We need a compact air cylinder for people who build small assembly machines. They push, clamp and lift little parts in places with no room for a separate bracket, so the cylinder has to screw straight down on any of its six sides. It's powered both ways, with 10 mm bore and 20 mm stroke (up to 1 mm over is fine, short is not). It should take 2 kg along the rod at 5 bar and run at up to 500 mm/s. The load has its own guide. Supply is filtered air from 0.6 to 7 bar, proof pressure is 10.5 bar, and it works from -10 to 60 °C. Nobody will oil it.

Customers' plates are already drilled. That means M3 screws through the broad side 11 mm apart, or through the narrow side 9 mm apart, both 7 mm behind the front face. In either end it's two M3 threads 18 mm apart, 5 mm deep. Air comes in through M5 push-in fittings with a 4 mm stud, and tooling goes on an M4 thread with 10 mm usable. The usual 4 mm round position switches must slide into the body and sense the end positions. Keep the body within 27 x 17 mm, the length within 80 mm with the rod in, and each cylinder under 60 g.

We sell them in pairs, about 30,000 pairs a year, so 60,000 cylinders. We have our own machining and assembly lines and can pay for tooling where it earns its keep. It's a mid-priced catalogue part: cost matters, but a leaking one costs us more than a few saved seconds. How it's made and who supplies what is up to you.

# The design

**What the air and the load ask for**

1. **Force.** A 10 mm piston has 78.5 mm², so it pushes 39.3 N at 5 bar. With a 4 mm rod it pulls on 66 mm², or 33 N. Lifting 2 kg takes 19.6 N: half the push and 59% of the pull. The rest covers friction and acceleration.

2. **The stop is the hard case.** 2 kg at 500 mm/s carries 0.25 J. I allow 0.03 J per stop, for the reason in decision 7. With 7 bar behind it, that gives a blow of about 250 N, which sizes the rod, piston joint and rear closure.

**One block instead of tube and bracket**

3. **Body.** A tube with two end caps and tie rods would fit in 27 x 17 mm, but it adds a sealed joint at the front and puts bush and barrel in different pieces. I use one 24 x 15 x 56 mm block as barrel, front wall and bracket, so barrel and bush seat are cut in one set-up. It is extruded aluminium 6063-T6, and the die gives the four switch grooves for nothing. A die casting would risk pores in a pressure wall and anodise poorly.

4. **Front wall laid out around the customer's screws.** The narrow-side holes come within 2.9 mm of the axis, 7 mm behind the face. A 6 mm bush there would break into them. So the rod seal sits ahead, in a pocket ending at 4.5 mm, and the bush behind, from 9 to 14 mm. Only a 4.3 mm rod hole passes between the screws. The thinnest metal there is 0.7 mm.

5. **Barrel surface.** It is honed to 10.025 mm. Hard anodising of 25 µm closes it to 10.0 mm and gives the brass piston a hard surface to run on.

**A piston that holds a magnet and stops softly**

6. **Two halves on a riveted tail.** The switches need a magnet, and a ring magnet can't enter a one-piece piston. Two like brass halves shut it in. Their 1.1 mm spigots butt, leaving 2.2 mm for a 2 mm magnet, so clamping never loads it. The rod steps down to a 2.97 mm tail whose end is spun into a head 4.5 mm across and 1.2 mm high. An M3 nut would need locking and measures 6.35 mm over its corners, too wide for the cover's 6 mm pocket. At 250 N the tail (6.9 mm²) sees 36 MPa and the shoulder (4.3 mm²) 58 MPa.

7. **Bumpers.** A urethane ring 9 mm across and 1.5 mm thick sits on each end. With about 29 mm² in contact and a modulus of 30 MPa, it has 580 N/mm and gives 0.43 mm at 250 N. At the rear, the seal's groove stops 0.6 mm short of the air passage, so 0.17 mm remains. At 0.25 J the bumper would give about 1.0 mm and the seal would run onto the passage. It would reach the passage from about 0.07 J, so the limit of 0.03 J, usual for this bore, keeps a margin at room temperature and nominal sizes. With softer urethane at 60 °C and the tolerances, it is still to be worked out.

8. **Starting at low pressure.** A bumper pressed flat would leave air only the ring between 9 and 10 mm to push on: 15 mm², or 0.9 N at 0.6 bar. Four channels 0.4 mm deep let air under it, and the full area gives 4.7 N pushing and 4.0 N pulling.

**Getting air in beside a parked piston**

9. **Ports.** Both M5 ports are on one narrow face, 16.5 mm from the front and 10 mm from the rear. Their flat floors leave 0.6 mm to the barrel. At proof pressure a clamped disc of that size sees 0.75 x 1.05 x (2.1/0.59)² = 10 MPa. A 0.8 mm passage drops through each floor. The front one is 0.5 mm ahead of its port's axis and the rear one 1.6 mm behind, so each opens beside a bumper and outside the seal's travel. A slanted rear passage would also reach, but a square one is simpler to drill.

10. **Flow.** 500 mm/s needs 39 cm³/s, or 78 m/s through a passage of 0.5 mm².

**Closing both ends**

11. **Rear.** A brass cover with an O-ring is held by an 11 mm circlip. An M12 x 1 screwed cover would leave 0.17 mm to the switch grooves; the circlip's groove leaves 0.47 mm, behind the seal. At 250 N the groove's shoulder (7.0 mm²) sees about 35 MPa.

12. **Front.** A stainless washer backs the rod seal. Four lugs of the body, 2.5 mm wide and 0.35 mm thick, are staked over it. Proof pressure on the seal gives 30 N, or about 9 MPa shear in the lugs and, borne at their edges, 66 MPa in bending. A second circlip would add a piece and a groove.

**Making, at 60,000 cylinders a year**

- Body: sawn from the extrusion, milled, reamed, honed, hard anodised. The front end is cut on a pin standing in the barrel, to keep the seal pocket true to it.
- Rod: stainless 304, turned at both ends, ground centreless, polished, passivated.
- Piston halves: brass C360, turned; one shape serves both ends.
- Head cover: brass C360, turned, nickel plated.
- Bumpers: TPU, injection moulded. Everything draws one way.
- Washer: stainless 304, pierced and blanked in one stroke, then tumbled.
- Bought: oil-filled bronze bush 4 x 6 x 5, nitrile U-cups and O-rings, magnet, circlip, two thin M4 nuts.

**Assembly**

1. Press the bush in from the rear.
2. Put an O-ring in each piston half. Slide half, magnet and half onto the tail and rivet it.
3. Fit the piston seals, then the bumpers.
4. Grease barrel, rod and seals for life. Slide the rod in from the rear, thread first.
5. Fit the cover with its O-ring, then the circlip.
6. Push the rod seal over a thin sleeve that covers the thread, lay on the washer and stake the lugs. Fitted earlier, the seal would have the thread dragged through it.
7. Test travel, starting pressure and leakage, then run on the nuts.

In service the circlip comes out, but drawing the piston out to change its seals drags the thread through the rod seal, which is behind staked metal. So worn seals mean a new cylinder. Tubes, valves and throttles belong to the machine.

**Check against the brief**

- Bore 10 mm, stroke 20 mm: met, travel 20.5 mm where 20 to 21 mm is allowed, which leaves 0.5 mm either way for tolerances.
- 2 kg at 5 bar: met on force, both ways.
- 500 mm/s: to be tested.
- 2 kg and 500 mm/s together: missed. The bumpers stop 2 kg from 170 mm/s, or about 0.22 kg from 500 mm/s. Beyond that, the machine needs a throttle or shock absorber. The buyer has yet to agree to that.
- Start at 0.6 bar: to be tested against seal friction.
- 10.5 bar proof: to be tested. The stresses worked out above are low, but the U-cups are rated for 10 bar. Before release their maker must clear them for 10.5 bar, or I change them for stronger ones.
- -10 to 60 °C, no oiling: to be tested.
- Six-side mounting, M3 patterns: met, with holes 11 and 9 mm apart, 7 mm behind the front face, and end threads 18 mm apart, 5 mm deep. There are limits. The broad and narrow holes cross, so only one pair is used at a time. A plate on the port face needs openings for the fittings, and one on the front face a hole for the rod. Whether the drilled plates have these is a question for the buyer.
- M5, M4 and switches: met, with 4 mm of full thread for the stud and 4.3 mm grooves for the 4 mm switches. With both nuts run up, 6.3 mm of the rod's thread stays free ahead of them; the full 10 mm needs them off. Switching points to be tested.
- Size: met, 24 x 15 mm (limit 27 x 17 mm) and 72 mm with the rod in (limit 80 mm).
- Mass: met, about 49 g each (limit 60 g).
- Cost: not costed. Piece and tooling prices must be worked out before release.

Trade-offs:

- **Side load.** One newton across the extended tip makes 48 N·mm at the bush and about 31 N·mm at the tail's root, or 12 MPa. The load's own guide is essential.
- **No brake.** Without air, only seal friction holds the rod, so a lifted 2 kg can drop on a hand. So the catalogue must require machines that lift to have a pilot-operated check valve at the port whose air carries the load, with a hand vent for the air it traps. Venting lets the load down, so the catalogue must also say to prop it first. This hazard stays open until the buyer agrees to print both.
- **Thin walls.** Only 0.57 mm separates a port thread from a switch groove, so the fitting's tightening torque is to be tested there.
- **Pairs.** The two units are laid touching, one 14.5 mm ahead. With ports facing the same way, one front port would be covered, so that unit lies half a turn about its bore. All four ports are free, but the tubes come in from both sides.

design.py (build123d, millimetres) builds the pieces and their assembly, and ends with product, the parts list, where each made piece names the folder of its shop programs. Its other words: bodies: what moves as one, the first standing still; joins: how the copies of a body hold; joints: a tree, each at 0 in the pose drawn; stops: copies that meet at the end of a range; order: each copy with the way it comes from, and how far; show: about six seconds of the product at work; stands: false if it is held, hung or bolted down; mounted: what a wall, door or bench holds; set: formed after fitting; part_of: the larger machine; yearly: how many are made in a year; spec: the ratings, loads, sizes and flows of such a product; drives: what moves each axis; tools: tool points with their payload.

FILE: design.py
"""Free-mount air cylinder, bore 10, stroke 20, double acting, with a magnet on its piston.

Two like units lie side by side with their rods out. In a unit's own frame z runs along
the bore from the front face to the rear, and the ports are on the +x face."""
import math

from build123d import *


# Ratings
BORE, STROKE, ROD_D = 10, 20, 4
OVERTRAVEL = 0.5  # the middle of the stroke's tolerance, +1/0
RATED_BAR, MOST_BAR, PROOF_BAR = 5, 7, 10.5
TOP_SPEED = 500  # mm/s
PAYLOAD_KG = 2  # along the rod: half the push at the rated pressure
# Payload and top speed don't hold together on the bumpers: these stop 2 kg from 170 mm/s, or 0.22 kg from 500 mm/s.
# Anything more is throttled down, or ends its stroke on a shock absorber of the machine.
STOP_JOULES = 0.03
UNIT_GRAMS = 49

# Body: the extruded section
BODY_L, BODY_W, BODY_H = 36 + STROKE, 24, 15
CORNER_R, LIP_R = 0.4, 0.2
SLOT_D, SLOT_MOUTH = 4.3, 3  # round groove for 4 mm auto switches (D-A9, D-M9)
SLOT_PITCH, SLOT_SINK = 13, 2.3
COAT = 0.025  # hard anodising; half of it grows outward, so it closes a hole by its own thickness

# Body: mounting holes
CROSS_Z, CROSS_D = 7, 3.2  # for M3 screws
BROAD_PITCH, NARROW_PITCH = 11, 9
CBORE_D, CBORE_DEPTH = 6, 5  # for ISO 4762 M3 heads
END_M, END_LEAD, END_DEPTH, END_PITCH = 3, 0.5, 5, 18  # M3 x 0.5, two in each end face
CROSS_SINK = 0.3  # chamfer at each mouth of the cross holes and counterbores
SINK = 0.2  # chamfer at the mouth of a thread or pocket
TAP_LEAD, TAP_ROOM = 1.5, 1.5  # in pitches: a bottoming tap's lead beyond the full thread, and the core hole under its tip

# Body: air ports and their passages
PORT_M, PORT_LEAD, PORT_THREAD = 5, 0.8, 4  # full thread for the 4 mm stud of an M5 x 0.8 push-in fitting
FRONT_PORT_Z, REAR_PORT_Z = 16.5, BODY_L - 10
PASSAGE_D = 0.8
FRONT_PASSAGE_SHIFT = 0.5  # ahead of its port's axis, so that the seal stays off it when the bumper gives
REAR_PASSAGE_SHIFT = 1.6  # the rear passage isn't slanted, but set off so far, to open behind the retracted seal

# Body: the steps along the bore, each by its diameter and the z of its floor
RECESS_D, RECESS_Z = 10.5, 0.3
WASHER_SEAT_D, WASHER_SEAT_Z = 8.1, 2
SEAL_SEAT_D, SEAL_SEAT_Z = 7.2, 4.5
ROD_HOLE_D = 4.3
BUSH_D, BUSH_SEAT_Z = 6, 9
BUSH_SEAT_D = BUSH_D + 0.02  # reamed over, so that it is about 6 when coated
BUSH_PILOT_D, BUSH_PILOT_L, DRILL_POINT = 6.2, 1, 118  # starts the bush square, and ends in the drill's cone
FRONT_WALL = 15
REAMER_SHORT, BUSH_CORE_D, BORE_CORE_D = 0.5, 5.5, 9.8  # each reamer stops short of its drilled floor
MOUTH_D, MOUTH_Z = 11, BODY_L - 3.5  # its cone leads the seals in and stops the cover
RING_GROOVE_D, RING_GROOVE_W = 11.4, 1.1  # DIN 472, bore 11
LEAD_IN, LEAD_ANGLE, SEAL_LEAD_ANGLE, BREAK = 0.3, 30, 20, 0.1  # lead-in chamfers and broken edges

# Body: the stakes that hold the seal washer. Each dent in the recess gives the metal of its lug
STAKES, STAKE_W = 4, 2.5  # on the diagonals
DENT_D, DENT_Z = 9, 0.65
LUG_SPAN = 7.2  # between the straight edges of two facing lugs

# Piston rod, from its tip
ROD_OUT = 16  # beyond the front face when retracted
ROD_PLAY = 0.03  # in the bush
ROD_LEAD, ROD_THREAD, RUN_OUT, TIP_CHAMFER = 0.7, 10, 0.5, 0.5  # M4 x 0.7
NECK_D, NECK_END, TAPER_END = 3.4, 11.5, 12.3
TAIL_D, TAIL_LEAD_IN = 3, 0.5  # carries the piston; the lead-in takes it through the gaskets
RIVET_D, RIVET_H = 4.5, 1.2  # the tail's end, spun over the piston

# Piston half, from the piston's middle
PISTON_PLAY, HALF_L = 0.1, 5.25
SPIGOT_D, SPIGOT_L = 5.8, 1.1  # the two spigots butt, so the rivet never loads the magnet
CUP_ROOT, CUP_GROOVE_W, OUTER_LAND = 7, 2.5, 0.9
HUB_D, HUB_L, HUB_ROOT, HUB_GROOVE_W = 5.6, 1.3, 5, 0.9  # shorter than the bumper that it carries
LAND_CHAMFER = 0.45  # on the outer land: lets the air of the rear passage by
GASKET_AT, GASKET_GROOVE_D, GASKET_GROOVE_W = 1.5, 3.9, 0.9  # in the hole

# Bumper
BUMPER_D, BUMPER_T, BEAD_W = 9, 1.5, 0.7
CHANNELS, CHANNEL_W, CHANNEL_DEPTH = 4, 0.8, 0.4  # let air under a seated bumper
BUMPER_MODULUS = 30  # MPa, urethane of 90 Shore A

# Seal washer
WASHER_D, WASHER_HOLE, WASHER_T = 8, 4.5, 1

# Head cover, from its inner face
COVER_L, COVER_PLAY = 4.5, 0.1  # it stops the piston with the seal short of the rear passage, also when the bumper gives
COVER_FLOAT = 0.15  # it can be pushed this much further in while the snap ring is set
COVER_GROOVE_AT, COVER_GROOVE_W, COVER_ROOT = 0.6, 1.3, 8.4
POCKET_D, POCKET_DEPTH = 6, 2.6  # clears the rod's end

# Bought parts
BUSH_L, BUSH_PRESS, BUSH_CHAMFER = 5, 0.03, 0.1  # sold oversize (s7)
CUP_H, CUP_LIP = 2.1, 0.15  # each lip is drawn free, CUP_LIP into what it presses on
MAGNET_D, MAGNET_HOLE, MAGNET_T = 9.5, 6, 2
GASKET_BORE, GASKET_CORD = 3, 0.6
COVER_GASKET_BORE, COVER_GASKET_CORD = 8, 1
RING_T, RING_LUG, RING_BACK, RING_HOLE, RING_GAP = 1, 3.3, 1.5, 1.2, 3  # DIN 472 11 x 1
NUT_AF, NUT_T = 7, 2.4  # JIS B 1181 type 3, M4

# How the two units lie
STAGGER = 14.5  # the left unit lies this far ahead
NUT_AT = 6.3  # from the rod's tip
NUT_TURNS = ((10, 20), (15, 40))  # front and rear nut of each unit

# Sizes that follow
ROD_FIT_D, TAIL_FIT_D, PISTON_D = ROD_D - ROD_PLAY, TAIL_D - ROD_PLAY, BORE - PISTON_PLAY
BARREL_D = BORE + COAT  # honed to Ra 0.2; coated it is 10 H8, Ra 0.4
END_TAPPED, PORT_TAPPED = END_DEPTH + TAP_LEAD * END_LEAD, PORT_THREAD + TAP_LEAD * PORT_LEAD  # to the tap's tip
END_DRILLED, PORT_DRILLED = END_TAPPED + TAP_ROOM * END_LEAD, PORT_TAPPED + TAP_ROOM * PORT_LEAD
PASSAGE_ZS = (FRONT_PORT_Z - FRONT_PASSAGE_SHIFT, REAR_PORT_Z + REAR_PASSAGE_SHIFT)
WASHER_Z = WASHER_SEAT_Z - WASHER_T
BUSH_CORE_Z, BUSH_PILOT_Z, REAMED_Z = BUSH_SEAT_Z - REAMER_SHORT, FRONT_WALL - BUSH_PILOT_L, FRONT_WALL + REAMER_SHORT
THREAD_END = ROD_THREAD + RUN_OUT
TRAVEL = STROKE + OVERTRAVEL
HUB_END, BUMPER_END = HALF_L + HUB_L, HALF_L + BUMPER_T
CUP_HEEL = HALF_L - OUTER_LAND - CUP_GROOVE_W
TIP_Z, PISTON_Z = -(ROD_OUT + TRAVEL), FRONT_WALL + BUMPER_END  # with the rod out
PISTON_AT = PISTON_Z - TIP_Z  # the piston's middle, from the rod's tip
SHOULDER_AT, RIVET_AT = PISTON_AT - HUB_END, PISTON_AT + HUB_END
COVER_Z = PISTON_Z + TRAVEL + BUMPER_END
RING_Z = COVER_Z + COVER_L
RING_GROOVE_Z = RING_Z + RING_T - RING_GROOVE_W
LEAD_SLOPE = math.tan(math.radians(LEAD_ANGLE))
CONE_L, LEAD_FLARE = (MOUTH_D - BORE) / 2 / LEAD_SLOPE, 2 * LEAD_IN * LEAD_SLOPE
SEAL_LEAD_IN = LEAD_IN * math.tan(math.radians(SEAL_LEAD_ANGLE))
PISTON_AREA = math.pi * BORE**2 / 4

UP = (Align.CENTER, Align.CENTER, Align.MIN)
DOWN = (Align.CENTER, Align.CENTER, Align.MAX)


def half_section(points):
    """A face in the XZ plane from (diameter, z) corners, to be revolved about Z."""
    with BuildSketch(Plane.XZ) as half:
        with BuildLine():
            Polyline([(d / 2, z) for d, z in points], close=True)
        make_face()
    return half.sketch


def body_section():
    """The extruded section: a rectangle with two switch grooves in each broad face."""
    with BuildSketch() as section:
        RectangleRounded(BODY_W, BODY_H, CORNER_R)
        with GridLocations(SLOT_PITCH, BODY_H - 2 * SLOT_SINK, 2, 2):
            Circle(SLOT_D / 2, mode=Mode.SUBTRACT)
        with GridLocations(SLOT_PITCH, BODY_H, 2, 2):
            Rectangle(SLOT_MOUTH, 2 * SLOT_SINK, mode=Mode.SUBTRACT)
        lips = [v for v in section.vertices() if math.isclose(abs(abs(v.X) - SLOT_PITCH / 2), SLOT_MOUTH / 2)]
        fillet(lips, LIP_R)
    return section.sketch


def mouth(d, z, way):
    """(diameter, z) of the lead-in of a bore that starts at z and runs that way."""
    return [(d + LEAD_FLARE, z), (d, z + way * LEAD_IN)]


def make_body(staked=True):
    """With its four lugs staked over the seal washer; otherwise as it leaves the machines."""
    pilot_cone = (BUSH_PILOT_D - BUSH_SEAT_D) / 2 / math.tan(math.radians(DRILL_POINT / 2))
    with BuildPart() as body:
        extrude(body_section(), amount=BODY_L)
        # Recess, washer seat, seal pocket, rod hole, bush seat, barrel and mouth, all on one axis
        revolve(half_section([
            (0, 0), (RECESS_D, 0), (RECESS_D, RECESS_Z),
            *mouth(WASHER_SEAT_D, RECESS_Z, 1), (WASHER_SEAT_D, WASHER_SEAT_Z),
            *mouth(SEAL_SEAT_D, WASHER_SEAT_Z, 1), (SEAL_SEAT_D, SEAL_SEAT_Z),
            *mouth(ROD_HOLE_D, SEAL_SEAT_Z, 1), (ROD_HOLE_D, BUSH_CORE_Z), (BUSH_CORE_D, BUSH_CORE_Z), (BUSH_CORE_D, BUSH_SEAT_Z),
            (BUSH_SEAT_D, BUSH_SEAT_Z), (BUSH_SEAT_D, BUSH_PILOT_Z - pilot_cone), (BUSH_PILOT_D, BUSH_PILOT_Z), (BUSH_PILOT_D, FRONT_WALL),
            (BORE_CORE_D, FRONT_WALL), (BORE_CORE_D, REAMED_Z), (BARREL_D, REAMED_Z),
            (BARREL_D, MOUTH_Z - (MOUTH_D - BARREL_D) / 2 / LEAD_SLOPE), (MOUTH_D, MOUTH_Z),
            *reversed(mouth(MOUTH_D, BODY_L, -1)), (0, BODY_L),
        ]), Axis.Z, mode=Mode.SUBTRACT)
        with Locations((0, 0, RING_GROOVE_Z)):
            Cylinder(RING_GROOVE_D / 2, RING_GROOVE_W, align=UP, mode=Mode.SUBTRACT)
        # Counterbored holes through the broad faces
        for side in (1, -1):
            with Locations(Plane((0, side * BODY_H / 2, CROSS_Z), x_dir=(1, 0, 0), z_dir=(0, side, 0))):
                with GridLocations(BROAD_PITCH, 0, 2, 1):
                    CounterSinkHole(CBORE_D / 2, CBORE_D / 2 + CROSS_SINK, CBORE_DEPTH, 90)
                    Hole(CROSS_D / 2, BODY_H / 2)
        # Holes through the narrow faces
        for side in (1, -1):
            with Locations(Plane((side * BODY_W / 2, 0, CROSS_Z), x_dir=(0, 1, 0), z_dir=(side, 0, 0))):
                with GridLocations(NARROW_PITCH, 0, 2, 1):
                    CounterSinkHole(CROSS_D / 2, CROSS_D / 2 + CROSS_SINK, BODY_W / 2, 90)
        # Tapped holes in both ends, flat-bottomed to keep a wall to the rear port
        for z, out in ((0, -1), (BODY_L, 1)):
            with Locations(Plane((0, 0, z), x_dir=(1, 0, 0), z_dir=(0, 0, out))):
                with GridLocations(END_PITCH, 0, 2, 1):
                    CounterSinkHole(END_M / 2, END_M / 2 + SINK, END_TAPPED, 2 * LEAD_ANGLE)
                    Hole((END_M - END_LEAD) / 2, END_DRILLED)
        # Ports, and the passages from their floors to the bore
        with Locations(*[Plane((BODY_W / 2, 0, z), z_dir=(1, 0, 0)) for z in (FRONT_PORT_Z, REAR_PORT_Z)]):
            CounterSinkHole(PORT_M / 2, PORT_M / 2 + SINK, PORT_TAPPED, 90)
            Hole((PORT_M - PORT_LEAD) / 2, PORT_DRILLED)
        with Locations(*[Plane((0, 0, z), z_dir=(1, 0, 0)) for z in PASSAGE_ZS]):
            Cylinder(PASSAGE_D / 2, BODY_W / 2, align=UP, mode=Mode.SUBTRACT)
        # Stakes: a hollow punch sinks the rim of the washer's seat, and the metal flows in over the washer
        if staked:
            with BuildSketch(Plane.XY.offset(DENT_Z)) as stakes:
                with PolarLocations(LUG_SPAN / 2, STAKES, start_angle=180 / STAKES):
                    Rectangle(DENT_D, STAKE_W, align=(Align.MIN, Align.CENTER))
                Circle(DENT_D / 2, mode=Mode.INTERSECT)
            extrude(stakes.sketch, amount=WASHER_Z - DENT_Z)
            extrude(stakes.sketch, amount=-DENT_Z, mode=Mode.SUBTRACT)
    return body.part


def rod_nose():
    """(diameter, z) from the tip: chamfer, thread, neck and the taper that leads the rod seal on."""
    return [
        (ROD_D - 2 * TIP_CHAMFER, 0), (ROD_D, TIP_CHAMFER), (ROD_D, THREAD_END),
        (NECK_D, THREAD_END + (ROD_D - NECK_D)), (NECK_D, NECK_END), (ROD_FIT_D, TAPER_END),
    ]


def rod_tail(length):
    """(diameter, z) from the shoulder to the end of a tail of that length, before it is riveted."""
    end = SHOULDER_AT + length
    return [(ROD_FIT_D, SHOULDER_AT), (TAIL_FIT_D, SHOULDER_AT), (TAIL_FIT_D, end - TAIL_LEAD_IN), (TAIL_FIT_D - 2 * TAIL_LEAD_IN * LEAD_SLOPE, end)]


def make_piston_rod(open_tail=None):
    """With its tail riveted over the piston; with open_tail, a length, as it leaves the machines."""
    tail = rod_tail(open_tail or RIVET_AT - SHOULDER_AT + RIVET_H)
    with BuildPart() as rod:
        revolve(half_section([(0, 0), *rod_nose(), *tail, (0, tail[-1][1])]), Axis.Z)
        root = rod.edges().filter_by(GeomType.CIRCLE).filter_by_position(Axis.Z, SHOULDER_AT - BREAK, SHOULDER_AT + BREAK).sort_by(SortBy.RADIUS)[0]
        fillet(root, BREAK)
        if not open_tail:
            with Locations((0, 0, RIVET_AT)):
                Cylinder(RIVET_D / 2, RIVET_H, align=UP)
            fillet(rod.edges().filter_by(GeomType.CIRCLE).group_by(Axis.Z)[-1].sort_by(SortBy.RADIUS)[-1], RIVET_H / 2)
    return rod.part


def make_piston_half():
    with BuildPart() as half:
        Cylinder(SPIGOT_D / 2, SPIGOT_L, align=UP)
        with Locations((0, 0, SPIGOT_L)):
            Cylinder(PISTON_D / 2, HALF_L - SPIGOT_L, align=UP)
        with Locations((0, 0, HALF_L)):
            Cylinder(HUB_D / 2, HUB_L, align=UP)
        # Grooves for the piston seal and for the bumper's bead
        for root, z, width in ((CUP_ROOT, CUP_HEEL, CUP_GROOVE_W), (HUB_ROOT, HALF_L, HUB_GROOVE_W)):
            with BuildSketch(Plane.XY.offset(z)):
                Circle(BORE)
                Circle(root / 2, mode=Mode.SUBTRACT)
            extrude(amount=width, mode=Mode.SUBTRACT)
        circles = half.edges().filter_by(GeomType.CIRCLE)
        lands = circles.group_by(SortBy.RADIUS)[-1].sort_by(Axis.Z)
        ends = [circles.group_by(Axis.Z)[k].sort_by(SortBy.RADIUS)[-1] for k in (0, -1)]
        chamfer([lands[0], *ends], 2 * BREAK)
        chamfer(half.edges().filter_by(GeomType.CIRCLE).group_by(SortBy.RADIUS)[-1].sort_by(Axis.Z)[-1], LAND_CHAMFER)
        # The hole for the rod's tail, with a lead-in at the spigot, room for the shoulder's root at the hub, and the gasket's groove
        hole = [*mouth(TAIL_D, 0, 1), (TAIL_D, HUB_END - BREAK / LEAD_SLOPE), (TAIL_D + 2 * BREAK, HUB_END)]
        revolve(half_section([(0, 0), *hole, (0, HUB_END)]), Axis.Z, mode=Mode.SUBTRACT)
        with Locations((0, 0, GASKET_AT)):
            Cylinder(GASKET_GROOVE_D / 2, GASKET_GROOVE_W, mode=Mode.SUBTRACT)
    return half.part


def make_bumper():
    with BuildPart() as bumper:
        Cylinder(BUMPER_D / 2, BUMPER_T, align=UP)
        Hole(HUB_D / 2)
        with BuildSketch():  # the bead that keys into the piston's hub
            Circle(HUB_D / 2)
            Circle(HUB_ROOT / 2, mode=Mode.SUBTRACT)
        extrude(amount=BEAD_W)
        with BuildSketch(Plane.XY.offset(BUMPER_T)):
            with PolarLocations(BUMPER_D / 2, CHANNELS, start_angle=180 / CHANNELS):
                Rectangle(BUMPER_D / 2, CHANNEL_W)
        extrude(amount=-CHANNEL_DEPTH, mode=Mode.SUBTRACT)
    return bumper.part


def make_bushing():
    with BuildPart() as bush:
        Cylinder((BUSH_D + BUSH_PRESS) / 2, BUSH_L, align=UP)
        Hole(ROD_D / 2)
        chamfer(bush.edges().filter_by(GeomType.CIRCLE), BUSH_CHAMFER)
    return bush.part


def make_seal_washer():
    with BuildPart() as washer:
        Cylinder(WASHER_D / 2, WASHER_T, align=UP)
        Hole(WASHER_HOLE / 2)
    return washer.part


def cover_outline():
    """(diameter, z) from the inner face: spigot, cone and flange."""
    spigot, flange, cone_end = BORE - COVER_PLAY, MOUTH_D - COVER_PLAY, MOUTH_Z - COVER_Z + COVER_FLOAT
    return [
        (spigot - 2 * SEAL_LEAD_IN, 0), (spigot, LEAD_IN), (spigot, cone_end - CONE_L), (flange, cone_end),
        (flange, COVER_L - BREAK), (flange - 2 * BREAK, COVER_L),
    ]


def make_head_cover():
    with BuildPart() as cover:
        revolve(half_section([(0, 0), *cover_outline(), (0, COVER_L)]), Axis.Z)
        with BuildSketch(Plane.XY.offset(COVER_GROOVE_AT)):
            Circle(BORE)
            Circle(COVER_ROOT / 2, mode=Mode.SUBTRACT)
        extrude(amount=COVER_GROOVE_W, mode=Mode.SUBTRACT)
        Cylinder(POCKET_D / 2, POCKET_DEPTH, align=UP, mode=Mode.SUBTRACT)
        chamfer(cover.edges().group_by(Axis.Z)[0].sort_by(SortBy.RADIUS)[0], SINK)
    return cover.part


def u_cup(inner, outer):
    """A lip seal with its heel on z = 0 and its lips toward +z."""
    wall, middle = (outer - inner) / 2, (outer + inner) / 2
    flank = [(wall - 2 * BREAK, 0), (wall - BREAK, 0.4 * CUP_H), (wall + 2 * CUP_LIP, 0.85 * CUP_H), (wall, CUP_H), (0.45 * wall, CUP_H), (0.1 * wall, CUP_H / 2)]
    with BuildPart() as cup:
        revolve(half_section([(middle + d, z) for d, z in flank] + [(middle - d, z) for d, z in reversed(flank)]), Axis.Z)
    return cup.part


def make_rod_seal():
    return u_cup(ROD_D, SEAL_SEAT_D)


def make_piston_seal():
    return u_cup(CUP_ROOT, BORE)


def o_ring(bore, cord):
    with BuildPart() as ring:
        Torus((bore + cord) / 2, cord / 2)
    return ring.part


def make_piston_gasket():
    return o_ring(GASKET_BORE, GASKET_CORD)


def make_cover_gasket():
    return o_ring(COVER_GASKET_BORE, COVER_GASKET_CORD)


def make_magnet():
    with BuildPart() as magnet:
        Cylinder(MAGNET_D / 2, MAGNET_T)
        Hole(MAGNET_HOLE / 2)
        fillet(magnet.edges().filter_by(GeomType.CIRCLE), LIP_R)
    return magnet.part


def make_snap_ring():
    outer = RING_GROOVE_D / 2  # it presses on the groove's floor
    reach, across = outer - RING_LUG + RING_HOLE, RING_GAP / 2 + RING_HOLE
    turn = math.asin(across / reach)
    with BuildPart() as ring:
        with BuildSketch() as flat:
            Circle(outer + RING_BACK)
            with Locations((0, -0.2 * RING_BACK)):
                Circle(outer - 0.8 * RING_BACK, mode=Mode.SUBTRACT)  # the ring thins toward its lugs
            with Locations(Rot(0, 0, math.degrees(turn))):
                with Locations((-RING_GAP / 4, -outer)):
                    Rectangle(2 * RING_HOLE + RING_GAP / 2, 2 * RING_LUG)
            mirror(about=Plane.YZ)
            Circle(outer, mode=Mode.INTERSECT)
            Rectangle(RING_GAP, 2 * outer, align=(Align.CENTER, Align.MAX), mode=Mode.SUBTRACT)
            fillet(flat.vertices(), 0.2 * RING_BACK)
            with Locations(*[(side * across, -reach * math.cos(turn)) for side in (-1, 1)]):
                Circle(RING_HOLE / 2, mode=Mode.SUBTRACT)  # for the pliers
        extrude(amount=RING_T)
    return ring.part


def make_rod_nut():
    rim, drop = 1.2 * NUT_AF, 0.1 * NUT_AF * math.tan(math.radians(30))
    with BuildPart() as nut:
        with BuildSketch():
            RegularPolygon(NUT_AF / 2, 6, major_radius=False, rotation=90)
        extrude(amount=NUT_T)
        revolve(half_section([(ROD_D, 0), (NUT_AF, 0), (rim, drop), (rim, NUT_T - drop), (NUT_AF, NUT_T), (ROD_D, NUT_T)]), Axis.Z, mode=Mode.INTERSECT)
    return nut.part


# The right and the left unit: rods toward -x, ports outward (toward -y and +y), so that neither body covers the other's
UNITS = [Location(Plane((-k * STAGGER, k * BODY_W, BODY_H / 2), x_dir=(0, 2 * k - 1, 0), z_dir=(1, 0, 0))) for k in (0, 1)]
FLIP = Rot(0, 180, 0)
PISTON_SIDES = [unit * Pos(0, 0, PISTON_Z) * way for unit in UNITS for way in (FLIP, Rot())]  # front, then rear

if __name__ == "__main__":
    body, piston_rod, piston_half, bumper = make_body(), make_piston_rod(), make_piston_half(), make_bumper()
    bushing, seal_washer, head_cover = make_bushing(), make_seal_washer(), make_head_cover()
    rod_seal, piston_seal, piston_gasket, cover_gasket = make_rod_seal(), make_piston_seal(), make_piston_gasket(), make_cover_gasket()
    magnet, snap_ring, rod_nut = make_magnet(), make_snap_ring(), make_rod_nut()
    assembly = Compound(children=[
        *[unit * body for unit in UNITS],  # Body
        *[unit * Pos(0, 0, BUSH_SEAT_Z) * bushing for unit in UNITS],  # Bushing
        *[unit * Pos(0, 0, WASHER_SEAT_Z) * rod_seal for unit in UNITS],  # Rod seal
        *[unit * Pos(0, 0, WASHER_Z) * seal_washer for unit in UNITS],  # Seal washer
        *[unit * Pos(0, 0, COVER_Z) * head_cover for unit in UNITS],  # Head cover
        *[unit * Pos(0, 0, COVER_Z + COVER_GROOVE_AT + COVER_GROOVE_W / 2) * cover_gasket for unit in UNITS],  # Cover gasket
        *[unit * Pos(0, 0, RING_Z) * snap_ring for unit in UNITS],  # Snap ring
        *[unit * Pos(0, 0, TIP_Z) * piston_rod for unit in UNITS],  # Piston rod
        *[side * Pos(0, 0, GASKET_AT) * piston_gasket for side in PISTON_SIDES],  # Piston gasket
        *[side * piston_half for side in PISTON_SIDES],  # Piston half
        *[unit * Pos(0, 0, PISTON_Z) * magnet for unit in UNITS],  # Magnet
        *[side * Pos(0, 0, CUP_HEEL) * piston_seal for side in PISTON_SIDES],  # Piston seal
        *[side * Pos(0, 0, HALF_L) * bumper for side in PISTON_SIDES],  # Bumper
        *[unit * Pos(0, 0, TIP_Z + NUT_AT + k * NUT_T) * Rot(0, 0, turn) * rod_nut for unit, turns in zip(UNITS, NUT_TURNS) for k, turn in enumerate(turns)],  # Rod nut
    ])

FORE, AFT = [-1, 0, 0], [1, 0, 0]
SIDES = {1: "right", 2: "left"}


def at(n, x, y, z):
    """A point of unit n's own frame, in the product's."""
    return [round(v, 3) for v in (UNITS[n - 1] * Pos(x, y, z)).position]


def front(piece, n):
    return f"{piece}-{2 * n - 1}"


def rear(piece, n):
    return f"{piece}-{2 * n}"


def moving(n):
    pairs = ("Piston half", "Piston gasket", "Piston seal", "Bumper", "Rod nut")
    return [f"Piston rod-{n}", f"Magnet-{n}", *[end(piece, n) for piece in pairs for end in (front, rear)]]


def joins(n):
    return [
        [f"Bushing-{n}", f"Body-{n}", "press"],
        [f"Body-{n}", f"Seal washer-{n}", "stake"],
        [f"Snap ring-{n}", f"Body-{n}", "snap"],
        *[[f"Piston rod-{n}", end("Piston half", n), "stake"] for end in (front, rear)],
        *[[end("Bumper", n), end("Piston half", n), "snap"] for end in (front, rear)],
    ]


def order(n):
    def put(copy, way, travel):
        return {"put": [copy], "from": way, "travel": travel}

    rod, cover, front_half, rear_half = [f"{SIDES[n]} {group}" for group in ("rod", "cover", "front half", "rear half")]
    return [
        {"put": [f"Body-{n}"], "from": [0, 0, 1], "travel": 20},
        put(f"Bushing-{n}", AFT, 50),
        {"group": front_half, "steps": [{"put": [front("Piston half", n)]}, put(front("Piston gasket", n), AFT, 5)]},
        {"group": rear_half, "steps": [{"put": [rear("Piston half", n)]}, put(rear("Piston gasket", n), FORE, 5)]},
        {"group": rod, "steps": [
            {"put": [f"Piston rod-{n}"]},
            put(f"@{front_half}", AFT, 20),  # onto the rod's shoulder
            put(f"Magnet-{n}", AFT, 15),
            put(f"@{rear_half}", AFT, 15),  # then the tail is riveted, with the rod in a collet
            put(front("Piston seal", n), FORE, 62),
            put(rear("Piston seal", n), AFT, 15),
            put(front("Bumper", n), FORE, 62),
            put(rear("Bumper", n), AFT, 15),
        ]},
        put(f"@{rod}", AFT, 95),  # with barrel, rod and seals greased
        {"group": cover, "steps": [{"put": [f"Head cover-{n}"]}, put(f"Cover gasket-{n}", FORE, 5)]},
        put(f"@{cover}", AFT, 10),
        put(f"Snap ring-{n}", AFT, 10),
        put(f"Rod seal-{n}", FORE, 45),  # filled with grease, over a thin tapered sleeve that covers the thread
        put(f"Seal washer-{n}", FORE, 45),  # then the four lugs are staked, with the body standing on its rear face
        put(rear("Rod nut", n), FORE, 15),
        put(front("Rod nut", n), FORE, 15),
    ]


def flows(n):
    """From each port to its chamber: the front one beside the bumper, the rear one before the head cover."""
    beside_bumper = (BORE + BUMPER_D) / 4
    return [
        {"of": "air", "bar": MOST_BAR, "in": at(n, BODY_W / 2 - 1, 0, port), "out": at(n, x, 0, z)}
        for port, x, z in ((FRONT_PORT_Z, -beside_bumper, PASSAGE_ZS[0]), (REAR_PORT_Z, 0, COVER_Z - 1))
    ]


def thrust(bar):
    return round(PISTON_AREA * bar / 10, 1)


def stop_blow():
    """The force at the end of a stroke that has STOP_JOULES and the highest pressure behind it; the bumper gives about 30%."""
    area = math.pi / 4 * (BUMPER_D**2 - BUSH_PILOT_D**2) - CHANNELS * CHANNEL_W * (BUMPER_D - BUSH_PILOT_D) / 2
    rate, push = BUMPER_MODULUS * area / BUMPER_T, thrust(MOST_BAR)
    return round(push + math.sqrt(push**2 + 2 * rate * 1000 * STOP_JOULES))


def loads(n):
    """Proof pressure, the push that it gives, and the load's blow at each end of the stroke."""
    along_rod = ((thrust(PROOF_BAR), AFT), (stop_blow(), FORE), (stop_blow(), AFT))
    return [
        {"in": f"Body-{n}", "bar": PROOF_BAR},
        *[{"on": f"Piston rod-{n}", "newtons": newtons, "way": way, "at": at(n, 0, 0, TIP_Z)} for newtons, way in along_rod],
    ]


# Supply: filtered air at 0.6 to 7 bar; the 5/2 valve, throttles and dump valve belong to the machine.
# So does the pilot-operated check valve with a hand vent, which every machine that lifts must have.
# The air needs no oil: barrel, rod and all seals are greased for life with 0.1 g of lithium soap grease, NLGI 2.
# The rear port drives the rod out (39.3 N at 5 bar), the front port draws it in (33 N).
# There are no wires or boards: the magnet works optional switches in the body's grooves.
product = {
    "name": "Free-mount air cylinder, bore 10, stroke 20 (two units)",
    "yearly": 30000,  # pairs, so 60,000 cylinders of this bore and stroke
    "pieces": {
        "Body": {"folder": "body", "material": "aluminium 6063-T6", "finish": "anodised aluminium", "set": True},
        "Piston rod": {"folder": "piston_rod", "material": "stainless steel 304", "finish": "polished stainless steel", "set": True,
                       "threads": [{"male": True, "d": ROD_D, "pitch": ROD_LEAD, "from": [0, 0, 0], "to": [0, 0, THREAD_END]}]},
        "Piston half": {"folder": "piston_half", "material": "brass C360", "finish": "brass"},
        "Bumper": {"folder": "bumper", "material": "TPU", "finish": "#d9c27a plastic"},
        "Seal washer": {"folder": "seal_washer", "material": "stainless steel 304", "finish": "stainless steel"},
        "Head cover": {"folder": "head_cover", "material": "brass C360", "finish": "nickel"},
        "Bushing": {"bought": "sintered bronze bush 4 x 6 x 5", "material": "sintered bronze SINT-A50, oil-soaked", "finish": "bronze", "grams": 0.53},
        "Rod seal": {"bought": "pneumatic rod seal 4 x 7.2 x 2.1, nitrile U-cup, 10 bar", "material": "rubber NBR", "finish": "black rubber", "grams": 0.06},
        "Piston seal": {"bought": "pneumatic piston seal 7 x 10 x 2.1, nitrile U-cup, 10 bar", "material": "rubber NBR", "finish": "black rubber", "grams": 0.09},
        "Piston gasket": {"bought": "ORING 3x0.6", "material": "rubber NBR", "finish": "black rubber"},
        "Cover gasket": {"bought": "ORING 8x1", "material": "rubber NBR", "finish": "black rubber"},
        "Magnet": {"bought": "ring magnet 9.5 x 6 x 2, magnetised along, neodymium", "material": "neodymium magnet", "finish": "nickel", "grams": 0.63},
        "Snap ring": {"bought": "bore circlip DIN 472 11 x 1, groove 11.4 x 1.1", "material": "spring steel", "finish": "blackened spring steel", "grams": 0.33},
        "Rod nut": {"bought": "thin hexagon nut M4, 7 x 2.4, JIS B 1181 type 3, nickel plated", "material": "steel", "finish": "nickel", "grams": 0.55,
                    "threads": [{"male": False, "d": ROD_D, "pitch": ROD_LEAD, "from": [0, 0, 0], "to": [0, 0, NUT_T]}]},
    },
    "bodies": {"barrels": [f"Body-{n}" for n in SIDES], **{f"{side} rod": moving(n) for n, side in SIDES.items()}},
    "joins": [join for n in SIDES for join in joins(n)],
    "joints": [  # air drives the stroke, from 0 (out) to TRAVEL (in); the round rod is also free to spin
        {"name": side, "type": "turn-slide", "on": "barrels", "moves": f"{side} rod", "at": at(n, 0, 0, BUSH_SEAT_Z + BUSH_L / 2), "axis": AFT, "range": [0, TRAVEL]}
        for n, side in SIDES.items()
    ],
    "stops": [
        {"joint": f"{side}.slide", "at": value, "between": pair} for n, side in SIDES.items()
        for value, pair in ((0, [front("Bumper", n), f"Body-{n}"]), (TRAVEL, [rear("Bumper", n), f"Head cover-{n}"]))
    ],
    "drives": [  # the speed at the end stops is held to STOP_JOULES; rated and peak are the push, the pull is 33 and 46 N
        {"joint": f"{side}.slide", "by": [f"Body-{n}", rear("Piston half", n)], "rated": thrust(RATED_BAR), "peak": thrust(MOST_BAR), "speed": TOP_SPEED, "stop_joules": STOP_JOULES, "brake": False}
        for n, side in SIDES.items()
    ],
    # The payload is pushed, pulled or lifted along the rod and runs on a guide of its own; it doesn't hang across the tip
    "tools": [{"on": f"Piston rod-{n}", "at": at(n, 0, 0, TIP_Z), "payload_kg": PAYLOAD_KG} for n in SIDES],
    "order": [step for n in SIDES for step in order(n)],
    "show": [
        {"move": {"right.slide": TRAVEL}, "seconds": 1},
        {"move": {"left.slide": TRAVEL}, "seconds": 1},
        {"move": {"right.slide": 0}, "seconds": 0.8},
        {"move": {"right.slide": TRAVEL, "left.slide": 0}, "seconds": 0.8},
        {"move": {"right.slide": 0, "left.slide": TRAVEL}, "seconds": 0.8},
        {"move": {"right.slide": TRAVEL}, "seconds": 0.8},
        {"move": {"right.slide": 0, "left.slide": 0}, "seconds": 1},
    ],
    "stands": False,  # at work each body is screwed to its machine
    "mounted": [f"Body-{n}" for n in SIDES],
    "part_of": "assembly machine",
    "spec": {
        "size": [BODY_L + STAGGER - TIP_Z, 2 * BODY_W, BODY_H],
        "grams": 2 * UNIT_GRAMS,
        "mates": [[f"{piece}-{n}", face] for n in SIDES for piece, face in (("Body", "M5"), ("Body", "M3"), ("Piston rod", "M4"))],
        "loads": [load for n in SIDES for load in loads(n)],
        "flows": [flow for n in SIDES for flow in flows(n)],
    },
}
